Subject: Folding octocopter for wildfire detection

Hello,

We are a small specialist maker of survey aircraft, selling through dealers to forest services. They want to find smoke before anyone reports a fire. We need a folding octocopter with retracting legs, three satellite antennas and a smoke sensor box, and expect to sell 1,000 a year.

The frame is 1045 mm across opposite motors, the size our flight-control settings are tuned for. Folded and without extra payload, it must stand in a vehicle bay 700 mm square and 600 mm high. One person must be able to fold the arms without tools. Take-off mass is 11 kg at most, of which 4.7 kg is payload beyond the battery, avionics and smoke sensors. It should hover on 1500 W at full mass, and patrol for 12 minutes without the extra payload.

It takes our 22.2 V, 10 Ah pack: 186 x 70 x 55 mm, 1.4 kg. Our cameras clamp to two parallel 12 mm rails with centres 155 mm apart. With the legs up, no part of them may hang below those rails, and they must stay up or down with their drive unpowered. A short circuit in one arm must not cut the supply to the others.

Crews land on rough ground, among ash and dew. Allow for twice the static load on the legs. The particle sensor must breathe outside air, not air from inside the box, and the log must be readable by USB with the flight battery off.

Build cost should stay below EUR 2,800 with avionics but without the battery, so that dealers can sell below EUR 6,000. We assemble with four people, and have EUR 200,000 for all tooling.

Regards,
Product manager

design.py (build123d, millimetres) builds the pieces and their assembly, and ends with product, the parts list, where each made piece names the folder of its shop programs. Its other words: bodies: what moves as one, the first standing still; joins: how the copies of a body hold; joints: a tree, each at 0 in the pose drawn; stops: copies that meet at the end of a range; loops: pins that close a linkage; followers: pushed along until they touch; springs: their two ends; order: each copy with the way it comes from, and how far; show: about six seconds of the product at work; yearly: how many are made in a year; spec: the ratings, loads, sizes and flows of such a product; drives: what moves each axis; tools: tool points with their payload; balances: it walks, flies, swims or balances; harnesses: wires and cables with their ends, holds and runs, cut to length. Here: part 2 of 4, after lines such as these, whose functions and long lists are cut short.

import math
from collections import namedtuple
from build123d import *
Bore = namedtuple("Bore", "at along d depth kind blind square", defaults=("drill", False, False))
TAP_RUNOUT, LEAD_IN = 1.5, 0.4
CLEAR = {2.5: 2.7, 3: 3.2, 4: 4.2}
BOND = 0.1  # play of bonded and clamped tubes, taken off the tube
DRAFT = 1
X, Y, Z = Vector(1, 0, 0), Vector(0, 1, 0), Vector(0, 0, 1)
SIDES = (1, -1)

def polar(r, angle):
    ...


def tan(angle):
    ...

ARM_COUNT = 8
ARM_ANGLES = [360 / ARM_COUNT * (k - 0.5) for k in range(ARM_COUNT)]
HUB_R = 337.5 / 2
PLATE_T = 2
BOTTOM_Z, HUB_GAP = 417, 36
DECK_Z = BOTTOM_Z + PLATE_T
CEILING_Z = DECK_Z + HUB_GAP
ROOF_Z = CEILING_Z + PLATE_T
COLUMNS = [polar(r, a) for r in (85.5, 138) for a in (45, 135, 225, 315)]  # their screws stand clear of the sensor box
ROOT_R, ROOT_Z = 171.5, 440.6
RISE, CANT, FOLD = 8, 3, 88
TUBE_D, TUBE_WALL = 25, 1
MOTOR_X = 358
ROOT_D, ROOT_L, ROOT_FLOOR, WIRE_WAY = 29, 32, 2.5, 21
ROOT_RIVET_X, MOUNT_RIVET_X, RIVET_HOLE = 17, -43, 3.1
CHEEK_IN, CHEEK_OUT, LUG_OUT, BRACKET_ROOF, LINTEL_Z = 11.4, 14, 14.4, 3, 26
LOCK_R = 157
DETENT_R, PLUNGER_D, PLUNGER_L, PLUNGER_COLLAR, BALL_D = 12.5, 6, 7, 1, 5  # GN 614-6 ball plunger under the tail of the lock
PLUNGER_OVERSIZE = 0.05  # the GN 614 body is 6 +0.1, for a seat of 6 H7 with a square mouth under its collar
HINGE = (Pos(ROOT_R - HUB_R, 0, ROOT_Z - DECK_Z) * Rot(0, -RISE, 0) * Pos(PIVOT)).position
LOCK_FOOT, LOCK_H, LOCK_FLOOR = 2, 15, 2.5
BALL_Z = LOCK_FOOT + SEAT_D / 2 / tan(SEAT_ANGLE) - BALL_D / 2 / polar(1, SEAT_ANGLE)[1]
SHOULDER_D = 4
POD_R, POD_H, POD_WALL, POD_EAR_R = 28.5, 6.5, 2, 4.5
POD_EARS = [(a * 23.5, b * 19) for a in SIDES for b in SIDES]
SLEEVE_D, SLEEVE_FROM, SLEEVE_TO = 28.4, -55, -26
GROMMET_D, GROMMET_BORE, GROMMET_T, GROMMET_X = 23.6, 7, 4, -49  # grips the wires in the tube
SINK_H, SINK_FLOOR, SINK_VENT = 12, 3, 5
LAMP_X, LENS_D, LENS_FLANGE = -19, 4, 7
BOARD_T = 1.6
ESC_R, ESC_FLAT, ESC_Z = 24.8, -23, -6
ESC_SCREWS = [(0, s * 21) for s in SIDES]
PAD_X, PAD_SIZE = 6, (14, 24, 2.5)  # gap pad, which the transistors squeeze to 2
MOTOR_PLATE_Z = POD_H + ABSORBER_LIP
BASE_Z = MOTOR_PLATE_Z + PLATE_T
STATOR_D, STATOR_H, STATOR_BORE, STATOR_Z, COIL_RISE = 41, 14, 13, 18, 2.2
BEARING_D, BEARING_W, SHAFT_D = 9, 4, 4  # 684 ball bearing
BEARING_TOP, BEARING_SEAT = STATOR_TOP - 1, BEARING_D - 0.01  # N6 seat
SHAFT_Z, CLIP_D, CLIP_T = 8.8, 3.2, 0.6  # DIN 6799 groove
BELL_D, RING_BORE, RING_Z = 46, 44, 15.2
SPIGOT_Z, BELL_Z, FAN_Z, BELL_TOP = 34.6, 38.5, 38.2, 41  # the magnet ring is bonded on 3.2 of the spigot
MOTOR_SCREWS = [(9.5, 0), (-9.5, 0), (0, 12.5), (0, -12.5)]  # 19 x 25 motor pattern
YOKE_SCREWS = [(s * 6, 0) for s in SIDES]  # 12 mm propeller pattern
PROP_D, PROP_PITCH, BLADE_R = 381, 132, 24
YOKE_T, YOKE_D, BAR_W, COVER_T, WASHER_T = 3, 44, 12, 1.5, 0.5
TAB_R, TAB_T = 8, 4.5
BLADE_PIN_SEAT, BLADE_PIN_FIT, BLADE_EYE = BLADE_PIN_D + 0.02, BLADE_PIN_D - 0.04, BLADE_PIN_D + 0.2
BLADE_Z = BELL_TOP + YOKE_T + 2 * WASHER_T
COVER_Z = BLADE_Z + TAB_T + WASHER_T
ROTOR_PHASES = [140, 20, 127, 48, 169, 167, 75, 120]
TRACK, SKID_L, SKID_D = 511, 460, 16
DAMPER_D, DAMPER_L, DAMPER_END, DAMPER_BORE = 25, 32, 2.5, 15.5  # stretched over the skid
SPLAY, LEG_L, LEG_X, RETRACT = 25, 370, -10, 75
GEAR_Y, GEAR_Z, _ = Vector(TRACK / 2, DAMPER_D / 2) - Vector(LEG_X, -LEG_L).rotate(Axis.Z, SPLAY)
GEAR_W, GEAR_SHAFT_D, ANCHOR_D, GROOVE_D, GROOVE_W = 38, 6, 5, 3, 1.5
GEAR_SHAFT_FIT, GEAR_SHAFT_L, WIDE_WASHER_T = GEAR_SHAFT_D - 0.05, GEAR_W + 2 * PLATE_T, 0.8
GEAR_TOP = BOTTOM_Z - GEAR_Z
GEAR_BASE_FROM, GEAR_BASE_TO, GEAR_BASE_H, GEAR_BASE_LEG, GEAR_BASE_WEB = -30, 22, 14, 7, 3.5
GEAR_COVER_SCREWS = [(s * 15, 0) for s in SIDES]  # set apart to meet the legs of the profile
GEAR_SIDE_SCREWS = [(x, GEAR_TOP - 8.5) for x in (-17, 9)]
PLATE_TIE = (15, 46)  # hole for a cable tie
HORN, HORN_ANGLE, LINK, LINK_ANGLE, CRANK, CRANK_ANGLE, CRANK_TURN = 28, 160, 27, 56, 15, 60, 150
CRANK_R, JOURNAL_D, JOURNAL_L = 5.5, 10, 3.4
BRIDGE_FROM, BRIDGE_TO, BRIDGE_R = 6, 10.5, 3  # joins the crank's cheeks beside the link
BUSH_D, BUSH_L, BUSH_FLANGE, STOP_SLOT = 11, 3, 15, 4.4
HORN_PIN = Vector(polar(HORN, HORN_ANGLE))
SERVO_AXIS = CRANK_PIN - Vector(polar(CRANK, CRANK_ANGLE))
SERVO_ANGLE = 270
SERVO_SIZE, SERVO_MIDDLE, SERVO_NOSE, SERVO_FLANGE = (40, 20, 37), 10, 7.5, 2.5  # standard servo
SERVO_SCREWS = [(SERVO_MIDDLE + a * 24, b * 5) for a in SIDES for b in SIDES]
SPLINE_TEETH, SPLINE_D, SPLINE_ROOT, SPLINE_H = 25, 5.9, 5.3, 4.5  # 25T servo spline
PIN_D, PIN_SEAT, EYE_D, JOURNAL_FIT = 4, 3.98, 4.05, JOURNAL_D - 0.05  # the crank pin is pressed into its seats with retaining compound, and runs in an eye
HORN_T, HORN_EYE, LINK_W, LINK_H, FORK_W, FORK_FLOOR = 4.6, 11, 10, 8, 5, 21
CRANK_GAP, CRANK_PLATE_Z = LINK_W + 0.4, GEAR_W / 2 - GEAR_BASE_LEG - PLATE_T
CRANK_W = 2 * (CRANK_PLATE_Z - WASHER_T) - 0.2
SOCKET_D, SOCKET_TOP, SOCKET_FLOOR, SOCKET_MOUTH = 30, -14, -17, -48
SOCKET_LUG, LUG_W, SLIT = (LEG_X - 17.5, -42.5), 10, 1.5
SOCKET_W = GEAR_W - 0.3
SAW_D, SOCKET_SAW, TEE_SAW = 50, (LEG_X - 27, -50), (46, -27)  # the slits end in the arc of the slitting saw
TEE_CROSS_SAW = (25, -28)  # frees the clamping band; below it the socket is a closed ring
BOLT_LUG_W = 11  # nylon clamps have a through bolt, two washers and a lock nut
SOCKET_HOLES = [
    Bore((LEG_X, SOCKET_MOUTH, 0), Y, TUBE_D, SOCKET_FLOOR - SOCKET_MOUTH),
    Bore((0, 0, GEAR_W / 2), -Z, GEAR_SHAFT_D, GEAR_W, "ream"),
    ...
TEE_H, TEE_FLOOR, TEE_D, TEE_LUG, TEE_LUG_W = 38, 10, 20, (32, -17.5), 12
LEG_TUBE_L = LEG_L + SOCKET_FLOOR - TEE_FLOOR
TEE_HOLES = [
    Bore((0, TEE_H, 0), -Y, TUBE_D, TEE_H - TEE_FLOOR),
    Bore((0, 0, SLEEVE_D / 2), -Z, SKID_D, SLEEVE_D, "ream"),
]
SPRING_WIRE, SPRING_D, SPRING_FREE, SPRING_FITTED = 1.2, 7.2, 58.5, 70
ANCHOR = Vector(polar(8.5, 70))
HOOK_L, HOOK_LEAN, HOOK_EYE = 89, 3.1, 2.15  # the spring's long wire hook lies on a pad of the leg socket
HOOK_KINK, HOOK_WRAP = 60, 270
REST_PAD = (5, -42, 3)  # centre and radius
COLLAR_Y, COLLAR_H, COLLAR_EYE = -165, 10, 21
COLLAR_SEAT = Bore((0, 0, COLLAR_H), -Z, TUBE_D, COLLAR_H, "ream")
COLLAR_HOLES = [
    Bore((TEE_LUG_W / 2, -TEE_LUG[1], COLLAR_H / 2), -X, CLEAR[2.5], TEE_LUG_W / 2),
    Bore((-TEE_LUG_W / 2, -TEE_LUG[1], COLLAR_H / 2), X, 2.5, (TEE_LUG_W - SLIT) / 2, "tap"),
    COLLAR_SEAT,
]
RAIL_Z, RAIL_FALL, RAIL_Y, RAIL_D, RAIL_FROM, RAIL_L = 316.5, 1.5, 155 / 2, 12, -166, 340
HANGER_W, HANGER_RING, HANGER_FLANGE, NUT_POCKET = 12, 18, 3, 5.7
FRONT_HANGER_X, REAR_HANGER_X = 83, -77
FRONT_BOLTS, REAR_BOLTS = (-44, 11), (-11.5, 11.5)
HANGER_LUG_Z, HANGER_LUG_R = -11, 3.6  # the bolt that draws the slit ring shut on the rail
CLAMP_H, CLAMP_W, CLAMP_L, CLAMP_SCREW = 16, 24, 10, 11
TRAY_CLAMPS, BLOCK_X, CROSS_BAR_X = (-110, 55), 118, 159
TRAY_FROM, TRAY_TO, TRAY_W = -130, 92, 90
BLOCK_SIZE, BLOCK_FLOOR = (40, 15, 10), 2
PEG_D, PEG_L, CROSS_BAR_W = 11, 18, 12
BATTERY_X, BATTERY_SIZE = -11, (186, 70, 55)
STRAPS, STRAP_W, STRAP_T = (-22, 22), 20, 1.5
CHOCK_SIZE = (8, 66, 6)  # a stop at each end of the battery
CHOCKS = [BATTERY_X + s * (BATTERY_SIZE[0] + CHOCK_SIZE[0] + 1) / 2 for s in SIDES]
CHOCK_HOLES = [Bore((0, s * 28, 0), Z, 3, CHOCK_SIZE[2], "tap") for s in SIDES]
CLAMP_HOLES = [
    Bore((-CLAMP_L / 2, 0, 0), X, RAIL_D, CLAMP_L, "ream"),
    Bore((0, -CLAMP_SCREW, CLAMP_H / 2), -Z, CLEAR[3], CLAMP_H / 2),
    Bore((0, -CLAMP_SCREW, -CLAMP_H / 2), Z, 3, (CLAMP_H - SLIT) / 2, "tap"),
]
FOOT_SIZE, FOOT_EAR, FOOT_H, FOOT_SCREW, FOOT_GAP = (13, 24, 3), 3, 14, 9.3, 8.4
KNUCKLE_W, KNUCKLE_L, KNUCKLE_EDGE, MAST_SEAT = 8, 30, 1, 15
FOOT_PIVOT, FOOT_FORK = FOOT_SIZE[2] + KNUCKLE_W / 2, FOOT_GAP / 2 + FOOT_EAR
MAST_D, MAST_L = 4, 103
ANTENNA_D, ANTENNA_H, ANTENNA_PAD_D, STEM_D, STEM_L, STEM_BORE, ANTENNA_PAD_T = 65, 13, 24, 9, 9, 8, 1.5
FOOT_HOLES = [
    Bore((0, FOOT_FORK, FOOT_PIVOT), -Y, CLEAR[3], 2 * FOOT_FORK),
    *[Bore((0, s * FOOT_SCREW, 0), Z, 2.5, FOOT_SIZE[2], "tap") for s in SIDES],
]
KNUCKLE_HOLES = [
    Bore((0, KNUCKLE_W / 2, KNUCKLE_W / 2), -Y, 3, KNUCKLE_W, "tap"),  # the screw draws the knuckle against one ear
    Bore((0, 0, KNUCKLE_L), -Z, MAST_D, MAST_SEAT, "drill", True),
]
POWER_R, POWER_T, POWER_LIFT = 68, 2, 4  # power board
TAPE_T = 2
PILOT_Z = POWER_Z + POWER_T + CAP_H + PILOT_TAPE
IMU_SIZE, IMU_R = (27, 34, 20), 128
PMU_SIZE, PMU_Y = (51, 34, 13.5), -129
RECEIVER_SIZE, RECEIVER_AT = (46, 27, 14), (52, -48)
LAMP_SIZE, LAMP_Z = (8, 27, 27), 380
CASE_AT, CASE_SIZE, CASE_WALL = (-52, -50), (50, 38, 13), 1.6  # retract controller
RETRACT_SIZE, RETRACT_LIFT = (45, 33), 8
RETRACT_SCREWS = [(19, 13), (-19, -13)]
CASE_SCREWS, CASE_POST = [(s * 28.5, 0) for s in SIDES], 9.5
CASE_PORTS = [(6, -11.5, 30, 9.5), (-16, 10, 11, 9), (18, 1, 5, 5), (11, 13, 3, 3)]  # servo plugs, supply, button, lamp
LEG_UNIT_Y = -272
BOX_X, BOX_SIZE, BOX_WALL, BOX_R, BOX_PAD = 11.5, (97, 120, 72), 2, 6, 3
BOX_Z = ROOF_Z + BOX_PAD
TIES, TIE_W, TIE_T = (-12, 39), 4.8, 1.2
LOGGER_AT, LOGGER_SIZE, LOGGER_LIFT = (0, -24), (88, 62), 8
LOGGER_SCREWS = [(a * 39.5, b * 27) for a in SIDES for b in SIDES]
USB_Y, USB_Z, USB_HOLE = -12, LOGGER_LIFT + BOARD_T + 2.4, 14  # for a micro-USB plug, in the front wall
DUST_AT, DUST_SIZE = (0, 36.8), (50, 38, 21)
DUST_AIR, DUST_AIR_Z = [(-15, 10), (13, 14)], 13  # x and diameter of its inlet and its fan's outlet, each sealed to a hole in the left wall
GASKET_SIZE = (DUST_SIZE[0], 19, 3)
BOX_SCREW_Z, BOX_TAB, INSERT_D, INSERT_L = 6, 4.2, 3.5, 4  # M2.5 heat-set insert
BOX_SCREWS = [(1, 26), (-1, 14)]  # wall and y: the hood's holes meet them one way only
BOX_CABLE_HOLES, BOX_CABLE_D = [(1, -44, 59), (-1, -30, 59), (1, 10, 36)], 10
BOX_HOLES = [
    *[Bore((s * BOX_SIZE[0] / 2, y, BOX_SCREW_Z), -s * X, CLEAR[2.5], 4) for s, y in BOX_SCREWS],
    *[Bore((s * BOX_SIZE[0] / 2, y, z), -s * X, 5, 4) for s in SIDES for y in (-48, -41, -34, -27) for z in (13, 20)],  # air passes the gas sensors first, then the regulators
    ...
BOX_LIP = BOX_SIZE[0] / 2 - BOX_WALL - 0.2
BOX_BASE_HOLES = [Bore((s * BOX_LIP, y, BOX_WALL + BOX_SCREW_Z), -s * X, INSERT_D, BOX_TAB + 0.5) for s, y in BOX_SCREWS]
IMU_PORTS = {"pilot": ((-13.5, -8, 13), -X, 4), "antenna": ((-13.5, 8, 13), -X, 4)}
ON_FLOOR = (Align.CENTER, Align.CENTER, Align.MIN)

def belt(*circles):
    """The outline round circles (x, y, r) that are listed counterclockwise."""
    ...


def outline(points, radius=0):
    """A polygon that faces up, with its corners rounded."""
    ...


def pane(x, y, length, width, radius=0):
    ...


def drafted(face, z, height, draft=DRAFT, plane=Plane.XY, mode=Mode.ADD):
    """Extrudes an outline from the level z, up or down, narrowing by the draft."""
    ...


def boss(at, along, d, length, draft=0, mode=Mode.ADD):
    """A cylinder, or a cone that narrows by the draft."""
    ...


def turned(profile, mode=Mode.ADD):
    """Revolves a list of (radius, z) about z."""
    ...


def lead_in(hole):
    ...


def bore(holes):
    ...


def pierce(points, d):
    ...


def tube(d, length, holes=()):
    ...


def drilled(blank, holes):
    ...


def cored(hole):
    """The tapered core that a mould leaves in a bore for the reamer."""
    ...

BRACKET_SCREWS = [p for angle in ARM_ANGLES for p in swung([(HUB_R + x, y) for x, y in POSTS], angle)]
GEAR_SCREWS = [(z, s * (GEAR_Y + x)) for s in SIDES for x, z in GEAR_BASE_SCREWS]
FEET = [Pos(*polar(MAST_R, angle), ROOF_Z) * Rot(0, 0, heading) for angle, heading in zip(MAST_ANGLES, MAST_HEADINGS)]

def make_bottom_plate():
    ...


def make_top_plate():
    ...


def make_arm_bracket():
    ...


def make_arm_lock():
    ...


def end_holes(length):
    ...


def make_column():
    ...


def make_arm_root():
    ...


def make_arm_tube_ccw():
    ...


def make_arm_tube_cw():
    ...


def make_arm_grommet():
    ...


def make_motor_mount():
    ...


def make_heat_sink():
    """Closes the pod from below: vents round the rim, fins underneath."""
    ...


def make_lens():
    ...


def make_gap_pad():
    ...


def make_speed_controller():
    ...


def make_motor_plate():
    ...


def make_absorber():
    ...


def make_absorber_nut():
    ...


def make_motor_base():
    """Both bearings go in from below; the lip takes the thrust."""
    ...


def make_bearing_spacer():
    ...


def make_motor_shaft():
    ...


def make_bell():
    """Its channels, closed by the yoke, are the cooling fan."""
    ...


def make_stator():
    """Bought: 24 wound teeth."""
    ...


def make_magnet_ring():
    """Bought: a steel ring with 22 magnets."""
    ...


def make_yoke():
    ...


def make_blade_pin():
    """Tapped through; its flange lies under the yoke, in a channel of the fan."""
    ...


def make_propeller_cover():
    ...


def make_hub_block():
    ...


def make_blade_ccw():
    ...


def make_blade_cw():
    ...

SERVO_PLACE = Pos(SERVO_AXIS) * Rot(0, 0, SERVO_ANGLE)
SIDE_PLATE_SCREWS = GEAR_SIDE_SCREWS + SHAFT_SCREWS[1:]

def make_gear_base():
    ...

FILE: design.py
def make_gear_cover():
    """Closes the outer end of the gear base."""
    with BuildPart() as part:
        with BuildSketch():
            RectangleRounded(GEAR_W, GEAR_BASE_H - 1, 2.5)
            pierce(GEAR_COVER_SCREWS, CLEAR[2.5])
        extrude(amount=PLATE_T)
    return part.part


def side_plate_outline(inner):
    top = GEAR_TOP - 0.5
    return outline([(GEAR_BASE_TO, top), (GEAR_BASE_FROM, top), *inner, (8, -7), (GEAR_BASE_TO, top - 20)], 4)


def make_servo_plate():
    with BuildPart() as part:
        with BuildSketch():
            add(side_plate_outline([(-35, 36), (-35, -21), (-7, -21)]))
            add(SERVO_PLACE * pane(SERVO_MIDDLE, 0, SERVO_SIZE[0] + 0.6, SERVO_SIZE[1] + 0.6, 1.5), mode=Mode.SUBTRACT)
            pierce([(SERVO_PLACE * Pos(p)).position for p in SERVO_SCREWS], CLEAR[3])  # wide, so that the crank centres the servo
            pierce(SIDE_PLATE_SCREWS + [PLATE_TIE], CLEAR[3])
            pierce([(0, 0)], GEAR_SHAFT_D)
        extrude(amount=PLATE_T)
    return part.part


def make_gear_plate():
    with BuildPart() as part:
        with BuildSketch():
            add(side_plate_outline([(GEAR_BASE_FROM, GEAR_TOP - 20), (-7, -7)]))
            add(outline([(-17, 44), (-1, 12), (11, 44)], 4), mode=Mode.SUBTRACT)
            pierce(SIDE_PLATE_SCREWS, CLEAR[3])
            pierce([(0, 0)], GEAR_SHAFT_D)
        extrude(amount=PLATE_T)
    return part.part


def make_crank_plate():
    """Two of these carry the crank's bushes; the ends of the slot are its stops."""
    spare = math.degrees((STOP_SLOT - PIN_D) / 2 / CRANK)
    path = Edge.make_circle(CRANK, start_angle=CRANK_ANGLE - CRANK_TURN + spare, end_angle=CRANK_ANGLE - spare)
    with BuildPart() as part:
        with BuildSketch():
            add(belt((SERVO_AXIS.X, SERVO_AXIS.Y, CRANK + 5.5), *[(x, y, 4.5) for x, y in GEAR_SIDE_SCREWS[::-1]]))
            with Locations(SERVO_AXIS):
                SlotArc(path, STOP_SLOT, mode=Mode.SUBTRACT)
            pierce([SERVO_AXIS], BUSH_D)
            pierce(GEAR_SIDE_SCREWS, CLEAR[3])
        extrude(amount=PLATE_T)
    return part.part


def make_gear_shaft():
    """The leg's pivot. It bears in both side plates; its screws only keep it there."""
    with BuildPart() as part:
        Cylinder(GEAR_SHAFT_FIT / 2, GEAR_SHAFT_L, align=ON_FLOOR)
        chamfer(part.edges().filter_by(GeomType.CIRCLE), 0.3)
        bore(end_holes(GEAR_SHAFT_L))
    return part.part


def make_spring_anchor():
    """Spaces the side plates; its groove holds the spring's hook."""
    r, low, high = ANCHOR_D / 2, (GEAR_W - GROOVE_W) / 2, (GEAR_W + GROOVE_W) / 2
    with BuildPart() as part:
        turned([(0, 0), (r, 0), (r, low), (GROOVE_D / 2, low), (GROOVE_D / 2, high), (r, high), (r, GEAR_W), (0, GEAR_W)])
        bore(end_holes(GEAR_W))
    return part.part


def socket_blank():
    horn = polar(HORN, HORN_ANGLE - SPLAY)
    with BuildPart() as part:
        section = outline([(LEG_X, SOCKET_MOUTH), (LEG_X + SOCKET_D / 2, SOCKET_MOUTH), (LEG_X + SOCKET_D / 2, SOCKET_TOP - 1), (LEG_X, SOCKET_TOP + 0.5)])
        revolve(section, Axis((LEG_X, 0, 0), Y))
        for s in SIDES:
            boss((0, 0, 0), s * Z, GEAR_SHAFT_D + 4.4, SOCKET_W / 2, 1.2)
            drafted(belt((0, 0, 3.8), (*horn, 4)), 0, s * HORN_T / 2, 3)
            boss((*horn, 0), s * Z, HORN_EYE, HORN_T / 2, 3)
            drafted(belt((*horn, 3.6), (-21, SOCKET_TOP - 0.5, 2), (-2, SOCKET_TOP - 0.5, 2)), 0, s * 2, 4)
            drafted(belt((-0.5, -2, 2.4), (-5, SOCKET_TOP - 0.4, 2.4)), 0, s * 11, 1.5)
            drafted(belt((*SOCKET_LUG, 4), (SOCKET_LUG[0] + 6, SOCKET_LUG[1], 4)), 0, s * LUG_W / 2, 2.5)
            drafted(belt(REST_PAD, (1, REST_PAD[1], 4.5)), 0, s * 2, 3)
        for s in SIDES:
            boss((0, 0, s * SOCKET_W / 2), -s * Z, GEAR_SHAFT_D - 0.6, SOCKET_W / 2, 2.2, Mode.SUBTRACT)
        boss(*SOCKET_HOLES[0][:2], TUBE_D - 0.5, SOCKET_HOLES[0].depth, 1.8, Mode.SUBTRACT)
        lead_in(SOCKET_HOLES[0])
    return part.part


def make_leg_socket():
    blank = socket_blank()
    with BuildPart() as part:
        add(blank)
        bore(SOCKET_HOLES)
        boss((*SOCKET_SAW, -SLIT / 2), Z, SAW_D, SLIT, mode=Mode.SUBTRACT)
    return part.part


def spline_points(play=0):
    return [polar(((SPLINE_ROOT if k % 2 else SPLINE_D) - play) / 2, 180 / SPLINE_TEETH * k) for k in range(2 * SPLINE_TEETH)]


def crank_outline(stock=0):
    bridge = [(x, BRIDGE_TO - BRIDGE_R, BRIDGE_R + stock) for x in (CRANK - BRIDGE_R, BRIDGE_R)]
    return belt((0, 0, CRANK_R + stock), (CRANK, 0, CRANK_R + stock), *bridge)


def make_crank():
    """One piece: two cheeks, each with its journal, and a bridge. The link swings between the cheeks; either journal takes the servo."""
    with BuildPart() as part:
        extrude(crank_outline(), CRANK_W / 2, both=True)
        Cylinder(JOURNAL_FIT / 2, CRANK_W + 2 * JOURNAL_L)
        extrude(pane(CRANK / 2, 0, 2 * CRANK, 2 * BRIDGE_FROM), CRANK_GAP / 2, both=True, mode=Mode.SUBTRACT)
        extrude(outline(spline_points()), CRANK_W, both=True, mode=Mode.SUBTRACT)
        boss((CRANK, 0, -CRANK_W / 2), Z, PIN_SEAT, CRANK_W, mode=Mode.SUBTRACT)
    return part.part


LINK_HOLES = [Bore((x, 0, LINK_W / 2), -Z, EYE_D, LINK_W, "ream") for x in (0, LINK)]


def make_link():
    """Forked round the leg's horn, so both pins work in double shear."""
    with BuildPart() as part:
        extrude(pane(LINK / 2, 0, LINK + LINK_H, LINK_H), LINK_W / 2, both=True)
        with BuildSketch(Plane.XZ):
            SlotOverall(2 * FORK_FLOOR, FORK_W)
        extrude(amount=LINK_H, both=True, mode=Mode.SUBTRACT)
        bore(LINK_HOLES)
    return part.part


def make_leg_tube():
    return tube(TUBE_D, LEG_TUBE_L)


def make_skid():
    return tube(SKID_D, SKID_L - 2 * DAMPER_END)


def tee_blank():
    with BuildPart() as part:
        revolve(outline([(0, 3), (8.5, 3), (SLEEVE_D / 2 - 0.1, TEE_FLOOR - 1), (SLEEVE_D / 2 - 0.1, TEE_H), (0, TEE_H)]), Axis.Y)
        Cylinder(TEE_D / 2, SLEEVE_D)
        for s in SIDES:
            drafted(belt((*TEE_LUG, 3.6), (TEE_LUG[0], TEE_LUG[1] + 6, 3.6)), 0, s * BOLT_LUG_W / 2, 2, Plane.YZ)
            boss((0, *TEE_LUG), s * X, CLEAR[2.5], BOLT_LUG_W / 2, -DRAFT, Mode.SUBTRACT)
            cored(Bore((0, 0, s * SLEEVE_D / 2), -s * Z, SKID_D, SLEEVE_D / 2))
        cored(TEE_HOLES[0])
        lead_in(TEE_HOLES[0])
    return part.part


def make_tee():
    blank = tee_blank()
    with BuildPart() as part:
        add(blank)
        bore(TEE_HOLES)
        boss((-SLIT / 2, *TEE_SAW), X, SAW_D, SLIT, mode=Mode.SUBTRACT)
        boss(Vector(0, *TEE_CROSS_SAW) - Y * SLIT / 2, Y, SAW_D, SLIT, mode=Mode.SUBTRACT)
    return part.part


def make_damper():
    r, hole = DAMPER_D / 2, DAMPER_BORE / 2
    half = [(r - 3.5, 0), (r - 1.5, 2), (r - 1.3, 7), (r - 2, 8), (r - 2, 9.5), (r - 0.1, 11)]
    with BuildPart() as part:
        turned([(0, 0), *half, (r, DAMPER_L / 2), *[(a, DAMPER_L - z) for a, z in half[::-1]], (hole, DAMPER_L), (hole, DAMPER_END), (0, DAMPER_END)])
    return part.part


def collar_blank():
    with BuildPart() as part:
        boss((0, 0, COLLAR_H), -Z, SLEEVE_D + 0.4, COLLAR_H, DRAFT)
        drafted(pane(0, 16, TEE_LUG_W, 10, 1), COLLAR_H, -COLLAR_H, 0.6)
        drafted(belt((10, 0, 6), (COLLAR_EYE, 0, 4)), COLLAR_H, -3)
        boss((COLLAR_EYE, 0, 0), Z, 3, COLLAR_H, mode=Mode.SUBTRACT)
        cored(COLLAR_SEAT)
        drafted(pane(0, 16, SLIT + 0.1, 14), 0, COLLAR_H, 0.6, mode=Mode.SUBTRACT)
    return part.part


def make_spring_collar():
    return drilled(collar_blank(), COLLAR_HOLES)


def make_leg_spring():
    return ring(SPRING_D, SPRING_D - 2 * SPRING_WIRE, SPRING_FITTED)


def make_spring_hook():
    """A wire with a centred eye at each end."""
    neck = 2 * polar(HOOK_EYE, HOOK_KINK)[1]
    with BuildPart() as part:
        with BuildLine() as path:
            shank = Line((0, -neck), (0, neck - HOOK_L))
            for at, way in ((shank @ 0, Y), (shank @ 1, -Y)):
                kink = JernArc(at, way, HOOK_EYE, HOOK_KINK)
                JernArc(kink @ 1, kink % 1, HOOK_EYE, -HOOK_WRAP)
        wire = path.wire()
        with BuildSketch(Plane(wire @ 0, z_dir=wire % 0)):
            Circle(SPRING_WIRE / 2)
        sweep(path=wire)
    return part.part


# ---- Rails, tray and payload bracket
def hanger_height(x):
    return BOTTOM_Z - RAIL_Z + x * tan(RAIL_FALL)


def hanger_holes(x, bolts):
    along = X.rotate(Axis.Y, RAIL_FALL)
    return [
        Bore(along * -(HANGER_W / 2 + 0.7), along, RAIL_D, HANGER_W + 2, "ream"),
        *[Bore((b, 0, hanger_height(x)), -Z, CLEAR[3], HANGER_FLANGE + 0.5) for b in bolts],
    ]


def hanger_blank(side_view, pockets, windows):
    """An I-section with a ring for the rail; the outlines lie in x and z."""
    with BuildPart() as part:
        for s in SIDES:
            drafted(outline(side_view, 1), 0, s * HANGER_W / 2, plane=Plane.XZ)
            drafted(belt((0, HANGER_LUG_Z, HANGER_LUG_R), (0, -2, 6)), 0, s * BOLT_LUG_W / 2, 2, Plane.XZ)
        boss((-HANGER_W / 2 - 0.5, 0, 0), X, HANGER_RING, HANGER_W + 1)
        for s in SIDES:
            for points in pockets:
                drafted(outline(points, 1.5), s * HANGER_W / 2, -s * (HANGER_W / 2 - 1.2), plane=Plane.XZ, mode=Mode.SUBTRACT)
            for window in windows:
                drafted(pane(*window), 0, s * HANGER_W / 2, -DRAFT, Plane.XZ, Mode.SUBTRACT)
            cored(Bore((s * (HANGER_W / 2 + 0.5), 0, 0), -s * X, RAIL_D - 0.5, HANGER_W / 2 + 0.5))
            boss((0, 0, HANGER_LUG_Z), s * Y, CLEAR[2.5], BOLT_LUG_W / 2, -DRAFT, Mode.SUBTRACT)
    return part.part


def front_hanger_blank():
    h, w = hanger_height(FRONT_HANGER_X), HANGER_W / 2
    under = h - HANGER_FLANGE
    return hanger_blank(
        [(-w, 5), (w, 5), (w, h - 42), (21, h - 20), (21, h), (-56, h), (-56, h - 38), (-w, h - 42)],
        [[(2.5 - w, 10), (w - 2.5, 10), (w - 2.5, h - 41), (18.5, h - 19), (18.5, under - 0.4), (-53.5, under - 0.4), (-53.5, h - 35.7), (2.5 - w, h - 39.7)]],
        [*[(b, under - 4.5, NUT_POCKET, 9) for b in FRONT_BOLTS], (-10, h - 24, 6, 9, 1), (8, h - 22, 5, 12, 1)],
    )


def rear_hanger_blank():
    h, w = hanger_height(REAR_HANGER_X), HANGER_W / 2
    half = [(w, 5), (w, h - HANGER_FLANGE), (REAR_BOLTS[1] + 5.5, h - HANGER_FLANGE), (REAR_BOLTS[1] + 5.5, h)]
    return hanger_blank(half + [(-x, z) for x, z in half[::-1]], [[(2.5 - w, 10), (w - 2.5, 10), (w - 2.5, h - 3.4), (2.5 - w, h - 3.4)]], [])


def slit_hanger(blank, holes):
    with BuildPart() as part:
        add(blank)
        bore(holes)
        extrude(pane(0, 0, 2 * HANGER_W, SLIT), -HANGER_RING, mode=Mode.SUBTRACT)
    return part.part


def make_front_hanger():
    return slit_hanger(front_hanger_blank(), hanger_holes(FRONT_HANGER_X, FRONT_BOLTS))


def make_rear_hanger():
    return slit_hanger(rear_hanger_blank(), hanger_holes(REAR_HANGER_X, REAR_BOLTS))


def make_rail():
    return tube(RAIL_D, RAIL_L)


def make_rail_clamp():
    with BuildPart() as part:
        with BuildSketch(Plane.YZ):
            add(pane((CLAMP_H - CLAMP_W) / 2, 0, CLAMP_W, CLAMP_H, 2))
            Rectangle(CLAMP_W, SLIT, align=(Align.MAX, Align.CENTER), mode=Mode.SUBTRACT)
        extrude(amount=CLAMP_L / 2, both=True)
        bore(CLAMP_HOLES)
    return part.part


def make_battery_tray():
    w, ear = TRAY_W / 2, RAIL_Y + 7
    rear, front = TRAY_CLAMPS
    half = [(TRAY_FROM, ear), (rear + 20, ear), (rear + 24, w), (front - 16, w), (front - 12, ear), (front + 12, ear), (front + 16, w), (TRAY_TO, w)]
    with BuildPart() as part:
        with BuildSketch():
            add(outline(half + [(x, -y) for x, y in half[::-1]], 5))
            for x in (-100, -55, 0, 55):
                add(pane(x, 0, 22, 44, 6), mode=Mode.SUBTRACT)
            with Locations(*[(x, s * (BATTERY_SIZE[1] / 2 + 1.5)) for x in STRAPS for s in SIDES]):
                SlotOverall(STRAP_W + 4, 3, mode=Mode.SUBTRACT)
            pierce([(x, s * (RAIL_Y - CLAMP_SCREW)) for x in TRAY_CLAMPS for s in SIDES], CLEAR[3])
            pierce([(x, hole.at[1]) for x in CHOCKS for hole in CHOCK_HOLES], CLEAR[3])
        extrude(amount=PLATE_T)
    return part.part


def make_battery_stop():
    with BuildPart() as part:
        Box(*CHOCK_SIZE, align=ON_FLOOR)
        fillet(part.edges().filter_by(Axis.Y), 1)
        bore(CHOCK_HOLES)
    return part.part


def make_cross_bar():
    with BuildPart() as part:
        with BuildSketch():
            SlotCenterToCenter(2 * RAIL_Y, CROSS_BAR_W, rotation=90)
            pierce([(0, s * y) for y in (15, RAIL_Y - CLAMP_SCREW) for s in SIDES], CLEAR[3])
        extrude(amount=PLATE_T)
    return part.part


def make_payload_peg():
    """Tapped through: the clamp screw holds it from above, a payload is screwed on from below."""
    r = PEG_D / 2
    with BuildPart() as part:
        turned([(1.5, 0), (r - 1, 0), (r, 1), (r, PEG_L), (1.5, PEG_L)])
    return part.part


def make_payload_block():
    """Seat for two of a payload's damper balls."""
    length, width, height = BLOCK_SIZE
    reach = (length - width) / 2
    with BuildPart() as part:
        drafted(belt((-reach, 0, width / 2), (reach, 0, width / 2)), 0, height, 2)
        fillet(part.faces().sort_by(Axis.Z)[-1].edges(), 1)
        for x, d in ((-reach, 7), (0, CLEAR[3]), (reach, 7)):
            boss((x, 0, BLOCK_FLOOR), Z, 10.2, height, -DRAFT, Mode.SUBTRACT)
            boss((x, 0, 0), Z, d, BLOCK_FLOOR, mode=Mode.SUBTRACT)
    return part.part


# ---- Antenna masts
FOOT_SECTION = [
    (s * y, z) for s in SIDES for y, z in
    [(FOOT_SIZE[1] / 2, 0), (FOOT_SIZE[1] / 2, FOOT_SIZE[2]), (FOOT_FORK, FOOT_SIZE[2]), (FOOT_FORK, FOOT_H), (FOOT_GAP / 2, FOOT_H), (FOOT_GAP / 2, FOOT_SIZE[2])][::s]
]
PAD_HOLE = Bore((0, 0, 0), Z, MAST_D, STEM_BORE, "drill", True)


def make_mast_foot():
    with BuildPart() as part:
        extrude(Plane.YZ * outline(FOOT_SECTION), FOOT_SIZE[0] / 2, both=True)
        bore(FOOT_HOLES)
    return part.part


def make_mast_knuckle():
    """Its heel stands on the foot; it folds over its rounded toe until it lies on its side."""
    side_view = pane(0, KNUCKLE_L / 2, KNUCKLE_W, KNUCKLE_L)
    with BuildPart() as part:
        extrude(pane(0, 0, KNUCKLE_W, KNUCKLE_W, KNUCKLE_EDGE), KNUCKLE_L)
        toe = side_view.vertices().group_by(Axis.Y)[0].sort_by(Axis.X)[-1]
        extrude(Plane.XZ * side_view.fillet_2d(KNUCKLE_W / 2, [toe]), KNUCKLE_W, both=True, mode=Mode.INTERSECT)
        bore(KNUCKLE_HOLES)
    return part.part


def make_mast():
    with BuildPart() as part:
        Cylinder((MAST_D - BOND) / 2, MAST_L, align=ON_FLOOR)
    return part.part


def make_antenna_pad():
    top = STEM_L + ANTENNA_PAD_T
    with BuildPart() as part:
        turned([(0, 0), (STEM_D / 2 - 0.5, 0), (STEM_D / 2, 0.5), (STEM_D / 2, STEM_L), (ANTENNA_PAD_D / 2, STEM_L), (ANTENNA_PAD_D / 2, top), (0, top)])
        bore([PAD_HOLE])
    return part.part


# ---- Retract controller
def make_retract_case():
    length, width, height = CASE_SIZE
    with BuildPart() as part:
        drafted(pane(0, 0, length, width, 3), height, -height)
        drafted(belt(*[(x, y, 3.5) for x, y in CASE_SCREWS]), height, -3.5)
        drafted(pane(0, 0, length - 2 * CASE_WALL, width - 2 * CASE_WALL, 1.4), height, CASE_WALL - height, mode=Mode.SUBTRACT)
        for x, y in RETRACT_SCREWS:
            boss((x, y, RETRACT_LIFT), -Z, 4.4, RETRACT_LIFT - 1, -DRAFT)
            boss((x, y, RETRACT_LIFT), -Z, 1.8, 6, 0.5, Mode.SUBTRACT)
        for x, y in CASE_SCREWS:
            boss((x, y, height), -Z, 5.4, CASE_POST, DRAFT)
            boss((x, y, height), -Z, 1.8, CASE_POST - 1.2, 0.5, Mode.SUBTRACT)
        for port in CASE_PORTS:
            extrude(pane(*port, 1), CASE_WALL, mode=Mode.SUBTRACT)
    return part.part


def make_retract_board():
    """It hangs with its parts downward, so its y runs against the case's."""
    with BuildPart() as part:
        with BuildSketch():
            Rectangle(*RETRACT_SIZE)
            pierce([(x, -y) for x, y in RETRACT_SCREWS], CLEAR[2.5])
        extrude(amount=BOARD_T)
    return part.part


# ---- Sensor box
def box_blank():
    length, width, height = BOX_SIZE
    with BuildPart() as room:
        drafted(pane(0, 0, length - 2 * BOX_WALL, width - 2 * BOX_WALL, BOX_R + 2 - BOX_WALL), 0, height - BOX_WALL)
        fillet(room.faces().sort_by(Axis.Z)[-1].edges(), BOX_R - BOX_WALL - 1)
    with BuildPart() as part:
        drafted(pane(0, 0, length, width, BOX_R + 2), 0, height)
        fillet(part.faces().sort_by(Axis.Z)[-1].edges(), BOX_R - 1)
        add(room.part, mode=Mode.SUBTRACT)
    return part.part


def make_sensor_box():
    return drilled(box_blank(), BOX_HOLES)


def box_base_blank():
    length, width, _ = BOX_SIZE
    inset = length - 2 * BOX_LIP
    with BuildPart() as part:
        drafted(pane(0, 0, length - inset, width - inset, BOX_R), BOX_WALL, 3)
        drafted(pane(0, 0, length - inset - 3, width - inset - 3, BOX_R - 1.5), BOX_WALL + 3, -3, mode=Mode.SUBTRACT)
        drafted(pane(0, 0, length, width, BOX_R + 2), BOX_WALL, -BOX_WALL)
        for s, y in BOX_SCREWS:
            drafted(pane(s * (BOX_LIP - BOX_TAB / 2), y, BOX_TAB, 10), BOX_WALL, BOX_SCREW_Z + 4)
        for x, y in LOGGER_SCREWS:
            top = (LOGGER_AT[0] + x, LOGGER_AT[1] + y, BOX_WALL + LOGGER_LIFT)
            boss(top, -Z, 4.6, LOGGER_LIFT, -DRAFT)
            boss(top, -Z, 1.8, LOGGER_LIFT, 0.5, Mode.SUBTRACT)
    return part.part


def make_box_base():
    return drilled(box_base_blank(), BOX_BASE_HOLES)


def make_air_gasket():
    """The hood squeezes it by a third, so that the particle sensor breathes outside air only."""
    with BuildPart() as part:
        with BuildSketch():
            RectangleRounded(*GASKET_SIZE[:2], 1)
            for x, d in DUST_AIR:
                pierce([(x, 0)], d)
        extrude(amount=GASKET_SIZE[2])
    return part.part


def make_logger_board():
    with BuildPart() as part:
        with BuildSketch():
            Rectangle(*LOGGER_SIZE)
            pierce(LOGGER_SCREWS, CLEAR[2.5])
        extrude(amount=BOARD_T)
    return part.part


# ---- Bought parts
def ring(outside, inside, height):
    with BuildPart() as part:
        turned([(inside / 2, 0), (outside / 2, 0), (outside / 2, height), (inside / 2, height)])
    return part.part


def hex_socket(z, across, depth):
    extrude(Pos(0, 0, z) * outline([polar(across / math.sqrt(3), 60 * k) for k in range(6)]), -depth, mode=Mode.SUBTRACT)


def shank(d, length):
    return [(0, -length), (0.38 * d, -length), (d / 2, 0.12 * d - length), (d / 2, 0)]


def button_screw(d, length):
    head, height, key = {2.5: (4.7, 1.4, 1.5), 3: (5.7, 1.65, 2)}[d]
    with BuildPart() as part:
        turned(shank(d, length) + [(head / 2, 0), (head / 2, 0.25 * height), (0.25 * head, height), (0, height)])
        hex_socket(height, key, 1)
    return part.part


def flanged_screw(length):
    """ISO 7380-2 M3."""
    with BuildPart() as part:
        turned(shank(3, length) + [(3.45, 0), (3.45, 0.7), (2.6, 0.7), (1.4, 1.65), (0, 1.65)])
        hex_socket(1.65, 2, 1)
    return part.part

def cap_screw(d, length):
    head, key = {2.5: (4.5, 2), 3: (5.5, 2.5), 4: (7, 3)}[d]
    with BuildPart() as part:
        turned(shank(d, length) + [(head / 2, 0), (head / 2, d), (0, d)])
        hex_socket(d, key, 0.55 * d)
    return part.part


def shoulder_screw(shoulder):
    r = SHOULDER_D / 2 - 0.02
    with BuildPart() as part:
        turned([(0, -shoulder - 4.5), (1.5, -shoulder - 4.5), (1.5, -shoulder), (r, -shoulder), (r, 0), (3.5, 0), (3.5, 2.5), (0, 2.5)])
        hex_socket(2.5, 2, 1.5)
    return part.part


def plunger_body():
    r, collar, ball = (PLUNGER_D + PLUNGER_OVERSIZE) / 2, PLUNGER_D / 2 + 0.25, BALL_D / 2 + 0.03
    low = PLUNGER_COLLAR - PLUNGER_L
    with BuildPart() as part:
        turned([(0, low), (r - 0.4, low), (r, low + 0.4), (r, 0), (collar, 0), (collar, PLUNGER_COLLAR), (ball - 0.13, PLUNGER_COLLAR), (ball, PLUNGER_COLLAR - 0.3), (ball, low + 0.5), (0, low + 0.5)])
    return part.part


def plunger_ball():
    with BuildPart() as part:
        Sphere(BALL_D / 2, arc_size1=0, align=ON_FLOOR)  # its upper half; the rest lies with the spring inside the body
    return part.part


def crank_bush():
    r, hole = BUSH_D / 2 + 0.02, JOURNAL_D / 2
    with BuildPart() as part:
        turned([(hole, -WASHER_T), (BUSH_FLANGE / 2, -WASHER_T), (BUSH_FLANGE / 2, 0), (r, 0), (r, BUSH_L - WASHER_T), (hole, BUSH_L - WASHER_T)])
    return part.part


def dowel_pin(d, length):
    with BuildPart() as part:
        Cylinder(d / 2, length)
        chamfer(part.edges().filter_by(GeomType.CIRCLE), LEAD_IN)
    return part.part


def heat_set_insert():
    with BuildPart() as part:
        turned([(1.25, 0), (INSERT_D / 2, 0), (INSERT_D / 2, -INSERT_L), (1.25, -INSERT_L)])
    return part.part


def box_grommet(hole, inside):
    r, wall = hole / 2, BOX_WALL / 2
    half = [(r, wall), (r + 1.5, wall), (r + 1, wall + 1.2), (inside / 2, wall + 1.2)]
    with BuildPart() as part:
        turned(half + [(a, -z) for a, z in half[::-1]])
    return part.part


def tapping_screw(length):
    with BuildPart() as part:
        turned([(0, -length), (0.2, -length), (1.1, 1.8 - length), (1.1, 0), (2.1, 0), (2.1, 1), (1.4, 1.8), (0, 1.8)])
    return part.part


def nut(d, locking):
    across, height, whole = {2.5: (5, 2, 2.75), 3: (5.5, 2.4, 4), 4: (7, 3.2, 5)}[d]
    with BuildPart() as part:
        with BuildSketch():
            RegularPolygon(across / 2, 6, major_radius=False)
        extrude(amount=height)
        if locking:
            boss((0, 0, height), Z, 0.94 * across, whole - height, 15)
        Hole(d / 2)
    return part.part


def blind_rivet():
    """As set: it fills its hole and bulges inside the tube."""
    with BuildPart() as part:
        turned([(0, -4.8), (1.5, -4.8), (2.1, -3.8), (RIVET_HOLE / 2, -3.05), (RIVET_HOLE / 2, 0), (3, 0), (2, 0.8), (0.8, 1), (0.8, 0), (0, 0)])
    return part.part


def bearing_outer_ring():
    r = BEARING_D / 2
    with BuildPart() as part:
        turned([(3.6, 0), (r - 0.2, 0), (r, 0.2), (r, BEARING_W - 0.2), (r - 0.2, BEARING_W), (3.6, BEARING_W), (3.6, BEARING_W - 0.3), (2.85, BEARING_W - 0.3), (2.85, 0.3), (3.6, 0.3)])
    return part.part


def e_clip():
    with BuildPart() as part:
        with BuildSketch():
            Circle(3.5)
            Circle(CLIP_D / 2, mode=Mode.SUBTRACT)
            add(outline([(0, -1.3), (4, -1.6), (4, 1.6), (0, 1.3)]), mode=Mode.SUBTRACT)
        extrude(amount=CLIP_T)
    return part.part


def servo_case():
    length, width, height = SERVO_SIZE
    with BuildPart() as part:
        extrude(Pos(0, 0, SERVO_NOSE) * pane(SERVO_MIDDLE, 0, length, width, 2), -height)
        extrude(pane(SERVO_MIDDLE, 0, 54, width - 1, 2), -SERVO_FLANGE)
        for x, y in SERVO_SCREWS:
            boss((x, y, 0), -Z, CLEAR[2.5], SERVO_FLANGE, mode=Mode.SUBTRACT)
        boss((0, 0, SERVO_NOSE), -Z, 6.05, 8, mode=Mode.SUBTRACT)
    return part.part


def servo_shaft():
    with BuildPart() as part:
        boss((0, 0, SERVO_NOSE), -Z, 6, 8)
        extrude(Pos(0, 0, SERVO_NOSE) * outline(spline_points(0.04)), SPLINE_H)
        boss((0, 0, SERVO_NOSE + SPLINE_H), -Z, 3, 7, mode=Mode.SUBTRACT)
    return part.part


def unit(size, ports=None, radius=1.5):
    """A cased unit with its sockets of 1.25 mm pitch."""
    with BuildPart() as part:
        Box(*size, align=ON_FLOOR)
        fillet(part.edges(), radius)
        for at, out, pins in (ports or {}).values():
            extrude(Plane(at, Z.cross(out), out) * pane(0, 0, 1.25 * pins + 1.6, 4.6), -3.2, mode=Mode.SUBTRACT)
    return part.part


def particle_sensor():
    case = unit(DUST_SIZE, DUST_PORTS)
    with BuildPart() as part:
        add(case)
        for x, d in DUST_AIR:
            boss((x, DUST_SIZE[1] / 2, DUST_AIR_Z - TAPE_T), -Y, d, 5, mode=Mode.SUBTRACT)
    return part.part


def balance_plug():
    """JST XH housing with 7 ways."""
    with BuildPart() as part:
        Box(4.1, 18.2, 7.5, align=ON_FLOOR)
        Box(5.7, 19.8, 1, align=ON_FLOOR)
    return part.part


def foam_tape(length, width, thickness):
    with BuildPart() as part:
        Box(length, width, thickness, align=ON_FLOOR)
    return part.part


def antenna():
    r, rim = ANTENNA_D / 2, ANTENNA_H / 2
    with BuildPart() as part:
        with BuildSketch(Plane.XZ):
            with BuildLine():
                Polyline((0, ANTENNA_H), (0, 0), (ANTENNA_PAD_D / 2, 0))
                ThreePointArc((ANTENNA_PAD_D / 2, 0), (23, 1.8), (r, rim - 1))
                Line((r, rim - 1), (r, rim + 1))
                ThreePointArc((r, rim + 1), (20, ANTENNA_H - 1.7), (4, ANTENNA_H))
                Line((4, ANTENNA_H), (0, ANTENNA_H))
            make_face()
        revolve(axis=Axis.Z)
        boss((r - 8, 0, rim), X, 5, 9)
    return part.part


def band(width, height, radius, across, thickness, head=None):
    """A closed strap or cable tie round a section in y and z; head: the y of its lock, on top."""
    with BuildPart() as part:
        with BuildSketch(Plane.YZ):
            for grow, mode in ((thickness, Mode.ADD), (0, Mode.SUBTRACT)):
                loop = pane(0, height / 2, width + 2 * grow, height + 2 * grow)
                add(loop.fillet_2d(radius + grow, loop.vertices().group_by(Axis.Y)[-1]), mode=mode)
        extrude(amount=across / 2, both=True)
        if head is not None:
            extrude(Pos(0, 0, height + 0.2) * pane(0, head, across + 3, 8, 1.5), 6.5)
    return part.part


SATELLITE_SIZE, PROBE_D, PROBE_L = (8, 20, 18), 11, 44


def leg_band(reach, half, width):
    """A strap round the leg and a unit that lies against it."""
    r = (TUBE_D - BOND) / 2
    with BuildPart() as part:
        for grow, mode in ((0.8, Mode.ADD), (0, Mode.SUBTRACT)):
            corners = [(r + reach - 1.5, s * (half - 1.5), 1.5 + grow) for s in (-1, 1)] if half else [(r + reach / 2, 0, reach / 2 + grow)]
            extrude(belt((0, 0, r + grow), *corners), width / 2, both=True, mode=mode)
    return part.part


def satellite_receiver():
    case = unit(SATELLITE_SIZE)
    with BuildPart() as part:
        add(case)
        boss((-1, 0, 0), -Z, 4.5, 26, 2)
    return part.part


def air_probe():
    with BuildPart() as part:
        turned([(0, 0), (1.5, 0), (PROBE_D / 2, 9), (PROBE_D / 2, PROBE_L - 6), (2.5, PROBE_L), (0, PROBE_L)])
    return part.part


# ---- Places
OVER = Rot(180, 0, 0)
RED_ARMS = 2
HANDS = [1, -1] * (ARM_COUNT // 2)  # 1: the rotor turns counterclockwise
RADIALS = [Rot(0, 0, angle) for angle in ARM_ANGLES]
BRACKETS = [radial * Pos(HUB_R, 0, DECK_Z) for radial in RADIALS]
LOCKS = [radial * Pos(LOCK_R, 0, ROOF_Z) for radial in RADIALS]
PLUNGERS = [lock * Pos(-DETENT_R, 0, 0) for lock in LOCKS]
ARMS = [radial * Pos(ROOT_R, 0, ROOT_Z) * Rot(0, -RISE, 0) for radial in RADIALS]
PODS = [arm * Pos(MOTOR_X, 0, 0) * Rot(hand * CANT, 0, 0) for arm, hand in zip(ARMS, HANDS)]
ROTORS = [pod * Rot(0, 0, phase) for pod, phase in zip(PODS, ROTOR_PHASES)]
BLADES = [[rotor * Rot(0, 0, angle) * Pos(BLADE_R, 0, BLADE_Z) for angle in (0, 180)] for rotor in ROTORS]
PIVOT_SEAT = LUG_OUT - (HINGE.Z - 3) * tan(DRAFT)
ROOT_RIVET_SEAT = ROOT_D / 2 - (ROOT_RIVET_X - 3) * tan(0.6)

GEARS = [Plane((0, s * GEAR_Y, GEAR_Z), s * Y, s * X).location for s in SIDES]  # left, right
LEGS = [gear * Rot(0, 0, SPLAY) for gear in GEARS]
SHINS = [leg * Pos(LEG_X, 0, 0) * Rot(-90, 0, 0) for leg in LEGS]
TEES = [leg * Pos(LEG_X, -LEG_L, 0) for leg in LEGS]
HOOKS = [gear * Pos(ANCHOR) * Rot(0, 0, SPLAY + HOOK_LEAN) for gear in GEARS]
SPRINGS = [shin * Pos(COLLAR_EYE, 0, COLLAR_Y + COLLAR_H) for shin in SHINS]
LEG_UNITS = [shin * Pos(0, 0, LEG_UNIT_Y) * Rot(0, 0, 90) for shin in SHINS]
PROBE = LEG_UNITS[0] * Pos((TUBE_D - BOND + PROBE_D) / 2, 0, -PROBE_L / 2)
SATELLITE = LEG_UNITS[1] * Pos((TUBE_D - BOND + SATELLITE_SIZE[0]) / 2, 0, -SATELLITE_SIZE[2] / 2)


def behind_legs(point, angle, z):
    """Both drives lie behind their legs, so the right one's parts are turned over."""
    return [gear * Pos(point) * Rot(0, 0, angle) * turn * Pos(0, 0, z) for gear, turn in zip(GEARS, (Location(), OVER))]


def beside_legs(points, z, angle=0):
    """Places that face away from each leg, first behind it and then in front."""
    return [gear * Pos(point) * Rot(0, 0, angle) * Rot(90 - 90 * e * s, 0, 0) * Pos(0, 0, z) for gear, s in zip(GEARS, SIDES) for e in (-1, 1) for point in points]


SERVOS = behind_legs(SERVO_AXIS, SERVO_ANGLE, -GEAR_W / 2 - PLATE_T)
SPLINES = behind_legs(SERVO_AXIS, CRANK_ANGLE, -GEAR_W / 2 - PLATE_T)
LINKS = behind_legs(HORN_PIN, LINK_ANGLE, 0)
GEAR_COVERS = [gear * Pos(GEAR_BASE_TO, GEAR_TOP - GEAR_BASE_H / 2, 0) * Rot(0, 90, 0) for gear in GEARS]
TEE_BOLTS = [tee * Pos(0, *TEE_LUG) * Rot(0, 90, 0) for tee in TEES]

RAILS = Pos(0, 0, RAIL_Z) * Rot(0, RAIL_FALL, 0)
FRONT_HANGERS, REAR_HANGERS = ([Pos(x, s * RAIL_Y, BOTTOM_Z - hanger_height(x)) for s in SIDES] for x in (FRONT_HANGER_X, REAR_HANGER_X))
RAIL_BOLTS = [hanger * Pos(0, 0, HANGER_LUG_Z) * Rot(-90 * s, 0, 0) for hanger, s in zip(FRONT_HANGERS + REAR_HANGERS, SIDES * 2)]
CLAMPS = [RAILS * Pos(x, s * RAIL_Y, 0) * Rot(0, 0, 90 - 90 * s) for x in (*TRAY_CLAMPS, BLOCK_X, CROSS_BAR_X) for s in SIDES]
JAWS = [clamp * Pos(0, -CLAMP_SCREW, CLAMP_H / 2) for clamp in CLAMPS]
BATTERY = RAILS * Pos(BATTERY_X, 0, CLAMP_H / 2 + PLATE_T)
BALANCE = BATTERY * Pos(-BATTERY_SIZE[0] / 2 - 40, 20, 22) * Rot(0, -125, 0)

KNUCKLES = [foot * Pos(0, (FOOT_GAP - KNUCKLE_W) / 2, 0) for foot in FEET]
MASTS = [Pos(knuckle.position) for knuckle in KNUCKLES]
MAST_Z = FOOT_SIZE[2] + KNUCKLE_L - MAST_SEAT
STEM_Z = MAST_Z + MAST_L - STEM_BORE
ANTENNAS = [mast * Pos(0, 0, STEM_Z + STEM_L + ANTENNA_PAD_T) for mast in MASTS]
PILOT = Pos(0, 0, PILOT_Z)
IMUS = [Rot(0, 0, angle) * Pos(IMU_R, 0, DECK_Z + TAPE_T) for angle in (0, 90)]
PMU = Pos(0, PMU_Y, DECK_Z + TAPE_T)
RECEIVER = Pos(*RECEIVER_AT, BOTTOM_Z - TAPE_T - RECEIVER_SIZE[2])
LAMP_SEAT = Pos(REAR_HANGER_X - HANGER_W / 2, -RAIL_Y, LAMP_Z)
LAMP = LAMP_SEAT * Pos(-TAPE_T - LAMP_SIZE[0] / 2, 0, -LAMP_SIZE[2] / 2)
CASE = Pos(*CASE_AT, BOTTOM_Z - CASE_SIZE[2])
BOX = Pos(BOX_X, 0, BOX_Z + BOX_WALL)
*BOX_GROMMETS, USB_CAP = [BOX * Pos(s * (BOX_SIZE[0] / 2 - BOX_WALL / 2 - z * tan(DRAFT)), y, z) * Rot(0, s * (90 - DRAFT), 0) for s, y, z in [*BOX_CABLE_HOLES, (1, USB_Y, USB_Z)]]
LOGGER = BOX * Pos(*LOGGER_AT, LOGGER_LIFT)
DUST = BOX * Pos(*DUST_AT, TAPE_T)
DUST_PORTS = {"logger": ((-14, -DUST_SIZE[1] / 2, 16), -Y, 8)}  # PicoBlade: 1 VCC, 2 GND, 4 RXD, 5 TXD
TAPES = [*[place * Pos(0, 0, -TAPE_T) for place in (*IMUS, PMU, DUST)], RECEIVER * Pos(0, 0, RECEIVER_SIZE[2]), LAMP_SEAT * Rot(0, -90, 0)]

if __name__ == "__main__":
    bracket, lock, column, root, mount = make_arm_bracket(), make_arm_lock(), make_column(), make_arm_root(), make_motor_mount()
    tube_ccw, tube_cw, heat_sink, lens, gap_pad = make_arm_tube_ccw(), make_arm_tube_cw(), make_heat_sink(), make_lens(), make_gap_pad()
    controller, motor_plate, absorber, absorber_nut = make_speed_controller(), make_motor_plate(), make_absorber(), make_absorber_nut()
    motor_base, spacer, shaft, bell, stator, magnet_ring = make_motor_base(), make_bearing_spacer(), make_motor_shaft(), make_bell(), make_stator(), make_magnet_ring()
    yoke, cover, hub_block, blade_ccw, blade_cw = make_yoke(), make_propeller_cover(), make_hub_block(), make_blade_ccw(), make_blade_cw()
    gear_base, servo_plate, gear_plate, gear_shaft = make_gear_base(), make_servo_plate(), make_gear_plate(), make_gear_shaft()
    socket, crank, link, leg_tube, skid, tee, damper = make_leg_socket(), make_crank(), make_link(), make_leg_tube(), make_skid(), make_tee(), make_damper()
    collar, spring, hook, servo, spline = make_spring_collar(), make_leg_spring(), make_spring_hook(), servo_case(), servo_shaft()
    front_hanger, rear_hanger, rail, rail_clamp, peg, block = make_front_hanger(), make_rear_hanger(), make_rail(), make_rail_clamp(), make_payload_peg(), make_payload_block()
    foot, knuckle, mast, antenna_pad, disc = make_mast_foot(), make_mast_knuckle(), make_mast(), make_antenna_pad(), antenna()
    m3 = {length: button_screw(3, length) for length in (6, 8, 10, 14, 16, 25)}
    m25 = {length: button_screw(2.5, length) for length in (5, 6, 8)}
    pivot_screw, leg_screw, clamp_screw, clamp_bolt, tapping = cap_screw(4, 35), cap_screw(3, 10), cap_screw(2.5, 12), cap_screw(2.5, 16), tapping_screw(6.5)
    lock_screw, link_screw, pivot_nut, m3_nut, servo_nut = shoulder_screw(5), shoulder_screw(LINK_W), nut(4, True), nut(3, True), nut(2.5, False)
    washer, wave_washer, stand_off, rivet, clip = ring(7, 3.2, WASHER_T), ring(9, 4.3, WASHER_T), ring(6, 3.2, POWER_LIFT), blind_rivet(), e_clip()
    outer_ring, inner_ring, imu, tape = bearing_outer_ring(), ring(5.6, SHAFT_D, BEARING_W), unit(IMU_SIZE, IMU_PORTS), foam_tape(24, 20, TAPE_T)
    crank_plate, crank_pin, bush, case_screw = make_crank_plate(), dowel_pin(PIN_D, 26), crank_bush(), tapping_screw(9.5)
    blade_pin, blade_screw, blade_washer, blade_spring = make_blade_pin(), flanged_screw(8), ring(BAR_W, BLADE_EYE, WASHER_T), ring(10, 5.3, WASHER_T)
    anchor, gear_cover, chock, plunger, ball = make_spring_anchor(), make_gear_cover(), make_battery_stop(), plunger_body(), plunger_ball()
    bolt_washer, bolt_nut, wide_washer = ring(6, CLEAR[2.5], WASHER_T), nut(2.5, True), ring(9, CLEAR[3], WIDE_WASHER_T)
    grommet, cable_grommet, insert = make_arm_grommet(), box_grommet(BOX_CABLE_D, 6), heat_set_insert()
    strap = band(BATTERY_SIZE[1], BATTERY_SIZE[2] + PLATE_T, 4, STRAP_W, STRAP_T)
    box_tie = band(BOX_SIZE[1], PLATE_T + BOX_PAD + BOX_WALL + BOX_SIZE[2], BOX_R, TIE_W, TIE_T, 10 - BOX_SIZE[1] / 2)

    assembly = Compound(children=[
        Pos(0, 0, BOTTOM_Z) * make_bottom_plate(),  # Bottom plate-1
        Pos(0, 0, CEILING_Z) * make_top_plate(),  # Top plate-1
        *[p * bracket for p in BRACKETS],  # Arm bracket
        *[Pos(x, y, DECK_Z) * column for x, y in COLUMNS],  # Column
        *[Pos(x, y, BOTTOM_Z) * OVER * m3[8] for x, y in BRACKET_SCREWS + COLUMNS],  # Bottom screw
        *[Pos(x, y, ROOF_Z) * m3[8] for x, y in BRACKET_SCREWS + COLUMNS],  # Top screw
        *[p * plunger for p in PLUNGERS],  # Plunger
        *[p * Pos(0, 0, BALL_Z) * ball for p in PLUNGERS],  # Plunger ball
        *[p * lock for p in LOCKS],  # Arm lock
        *[p * Pos(0, 0, LOCK_FLOOR) * wave_washer for p in LOCKS],  # Wave washer
        *[p * Pos(0, 0, LOCK_FLOOR + WASHER_T) * lock_screw for p in LOCKS],  # Lock screw
        *[p * Pos(HINGE + Y * -PIVOT_SEAT) * Rot(90, 0, 0) * pivot_screw for p in BRACKETS],  # Pivot screw
        *[p * Pos(HINGE + Y * PIVOT_SEAT) * Rot(-90, 0, 30) * pivot_nut for p in BRACKETS],  # Pivot nut
        *[p * root for p in ARMS[:RED_ARMS]],  # Red arm root
        *[p * root for p in ARMS[RED_ARMS:]],  # Arm root
        *[p * Pos(ROOT_FLOOR, 0, 0) * Rot(0, 90, 0) * tube_ccw for p in ARMS[0::2]],  # Arm tube CCW
        *[p * Pos(ROOT_FLOOR, 0, 0) * Rot(0, 90, 0) * tube_cw for p in ARMS[1::2]],  # Arm tube CW
        *[p * Pos(ROOT_RIVET_X, s * ROOT_RIVET_SEAT, 0) * Rot(-90 * s, 0, 0) * rivet for p in ARMS for s in SIDES],  # Root rivet
        *[p * Pos(GROMMET_X - GROMMET_T / 2, 0, 0) * Rot(0, 90, 0) * grommet for p in PODS],  # Arm grommet
        *[p * mount for p in PODS[:RED_ARMS]],  # Red motor mount
        *[p * mount for p in PODS[RED_ARMS:]],  # Motor mount
        *[p * Pos(MOUNT_RIVET_X, 0, s * SLEEVE_D / 2) * Rot(90 - 90 * s, 0, 0) * rivet for p in PODS for s in SIDES],  # Mount rivet
        *[p * Pos(0, 0, ESC_Z) * controller for p in PODS],  # Speed controller
        *[p * Pos(x, y, ESC_Z) * OVER * tapping for p in PODS for x, y in ESC_SCREWS],  # Controller screw
        *[p * heat_sink for p in PODS],  # Heat sink
        *[p * Pos(LAMP_X, 0, SINK_FLOOR - SINK_H) * lens for p in PODS],  # Lens
        *[p * Pos(PAD_X, 0, SINK_FLOOR - SINK_H) * gap_pad for p in PODS],  # Thermal pad
        *[p * Pos(x, y, -SINK_H) * OVER * m3[25] for p in PODS for x, y in POD_EARS],  # Pod screw
        *[p * Pos(x, y, POD_H) * absorber for p in PODS for x, y in POD_EARS],  # Absorber
        *[p * Pos(x, y, POD_H) * absorber_nut for p in PODS for x, y in POD_EARS],  # Absorber nut
        *[p * Pos(0, 0, MOTOR_PLATE_Z) * motor_plate for p in PODS],  # Motor plate
        *[p * Pos(x, y, MOTOR_PLATE_Z) * OVER * m3[6] for p in PODS for x, y in MOTOR_SCREWS],  # Motor screw
        *[p * Pos(0, 0, BASE_Z) * motor_base for p in PODS],  # Motor base
        *[p * Pos(0, 0, STATOR_Z) * stator for p in PODS],  # Stator
        *[p * Pos(0, 0, z) * outer_ring for p in PODS for z in (BEARING_TOP - BEARING_W, BASE_Z)],  # Bearing outer ring
        *[p * Pos(0, 0, z) * inner_ring for p in PODS for z in (BEARING_TOP - BEARING_W, BASE_Z)],  # Bearing inner ring
        *[p * Pos(0, 0, BASE_Z + BEARING_W) * spacer for p in PODS],  # Bearing spacer
        *[p * Pos(0, 0, SHAFT_Z) * shaft for p in ROTORS],  # Motor shaft
        *[p * Pos(0, 0, BASE_Z - CLIP_T) * clip for p in ROTORS],  # Shaft clip
        *[p * Pos(0, 0, BELL_TOP) * bell for p in ROTORS],  # Bell
        *[p * Pos(0, 0, RING_Z) * magnet_ring for p in ROTORS],  # Magnet ring
        *[p * Pos(0, 0, BELL_TOP) * yoke for p in ROTORS],  # Yoke
        *[p * Pos(0, 0, BELL_TOP + YOKE_T) * hub_block for p in ROTORS],  # Hub block
        *[p * Pos(0, 0, COVER_Z) * cover for p in ROTORS[:RED_ARMS]],  # Red propeller cover
        *[p * Pos(0, 0, COVER_Z) * cover for p in ROTORS[RED_ARMS:]],  # Propeller cover
        *[p * Pos(x, y, COVER_Z + COVER_T) * m3[16] for p in ROTORS for x, y in YOKE_SCREWS],  # Yoke screw
        *[p * blade_ccw for pair in BLADES[0::2] for p in pair],  # Propeller blade CCW
        *[p * blade_cw for pair in BLADES[1::2] for p in pair],  # Propeller blade CW
        *[p * Pos(0, 0, BELL_TOP - BLADE_Z) * blade_pin for pair in BLADES for p in pair],  # Blade pin
        *[p * Pos(0, 0, -2 * WASHER_T) * blade_spring for pair in BLADES for p in pair],  # Blade wave washer
        *[p * Pos(0, 0, z) * blade_washer for pair in BLADES for p in pair for z in (-WASHER_T, TAB_T)],  # Blade washer
        *[p * Pos(0, 0, COVER_Z + COVER_T - BLADE_Z) * blade_screw for pair in BLADES for p in pair],  # Blade screw
        *[p * Pos(0, GEAR_TOP, 0) * gear_base for p in GEARS],  # Gear base
        *[Pos(x, y, DECK_Z) * m3[8] for x, y in GEAR_SCREWS],  # Gear base screw
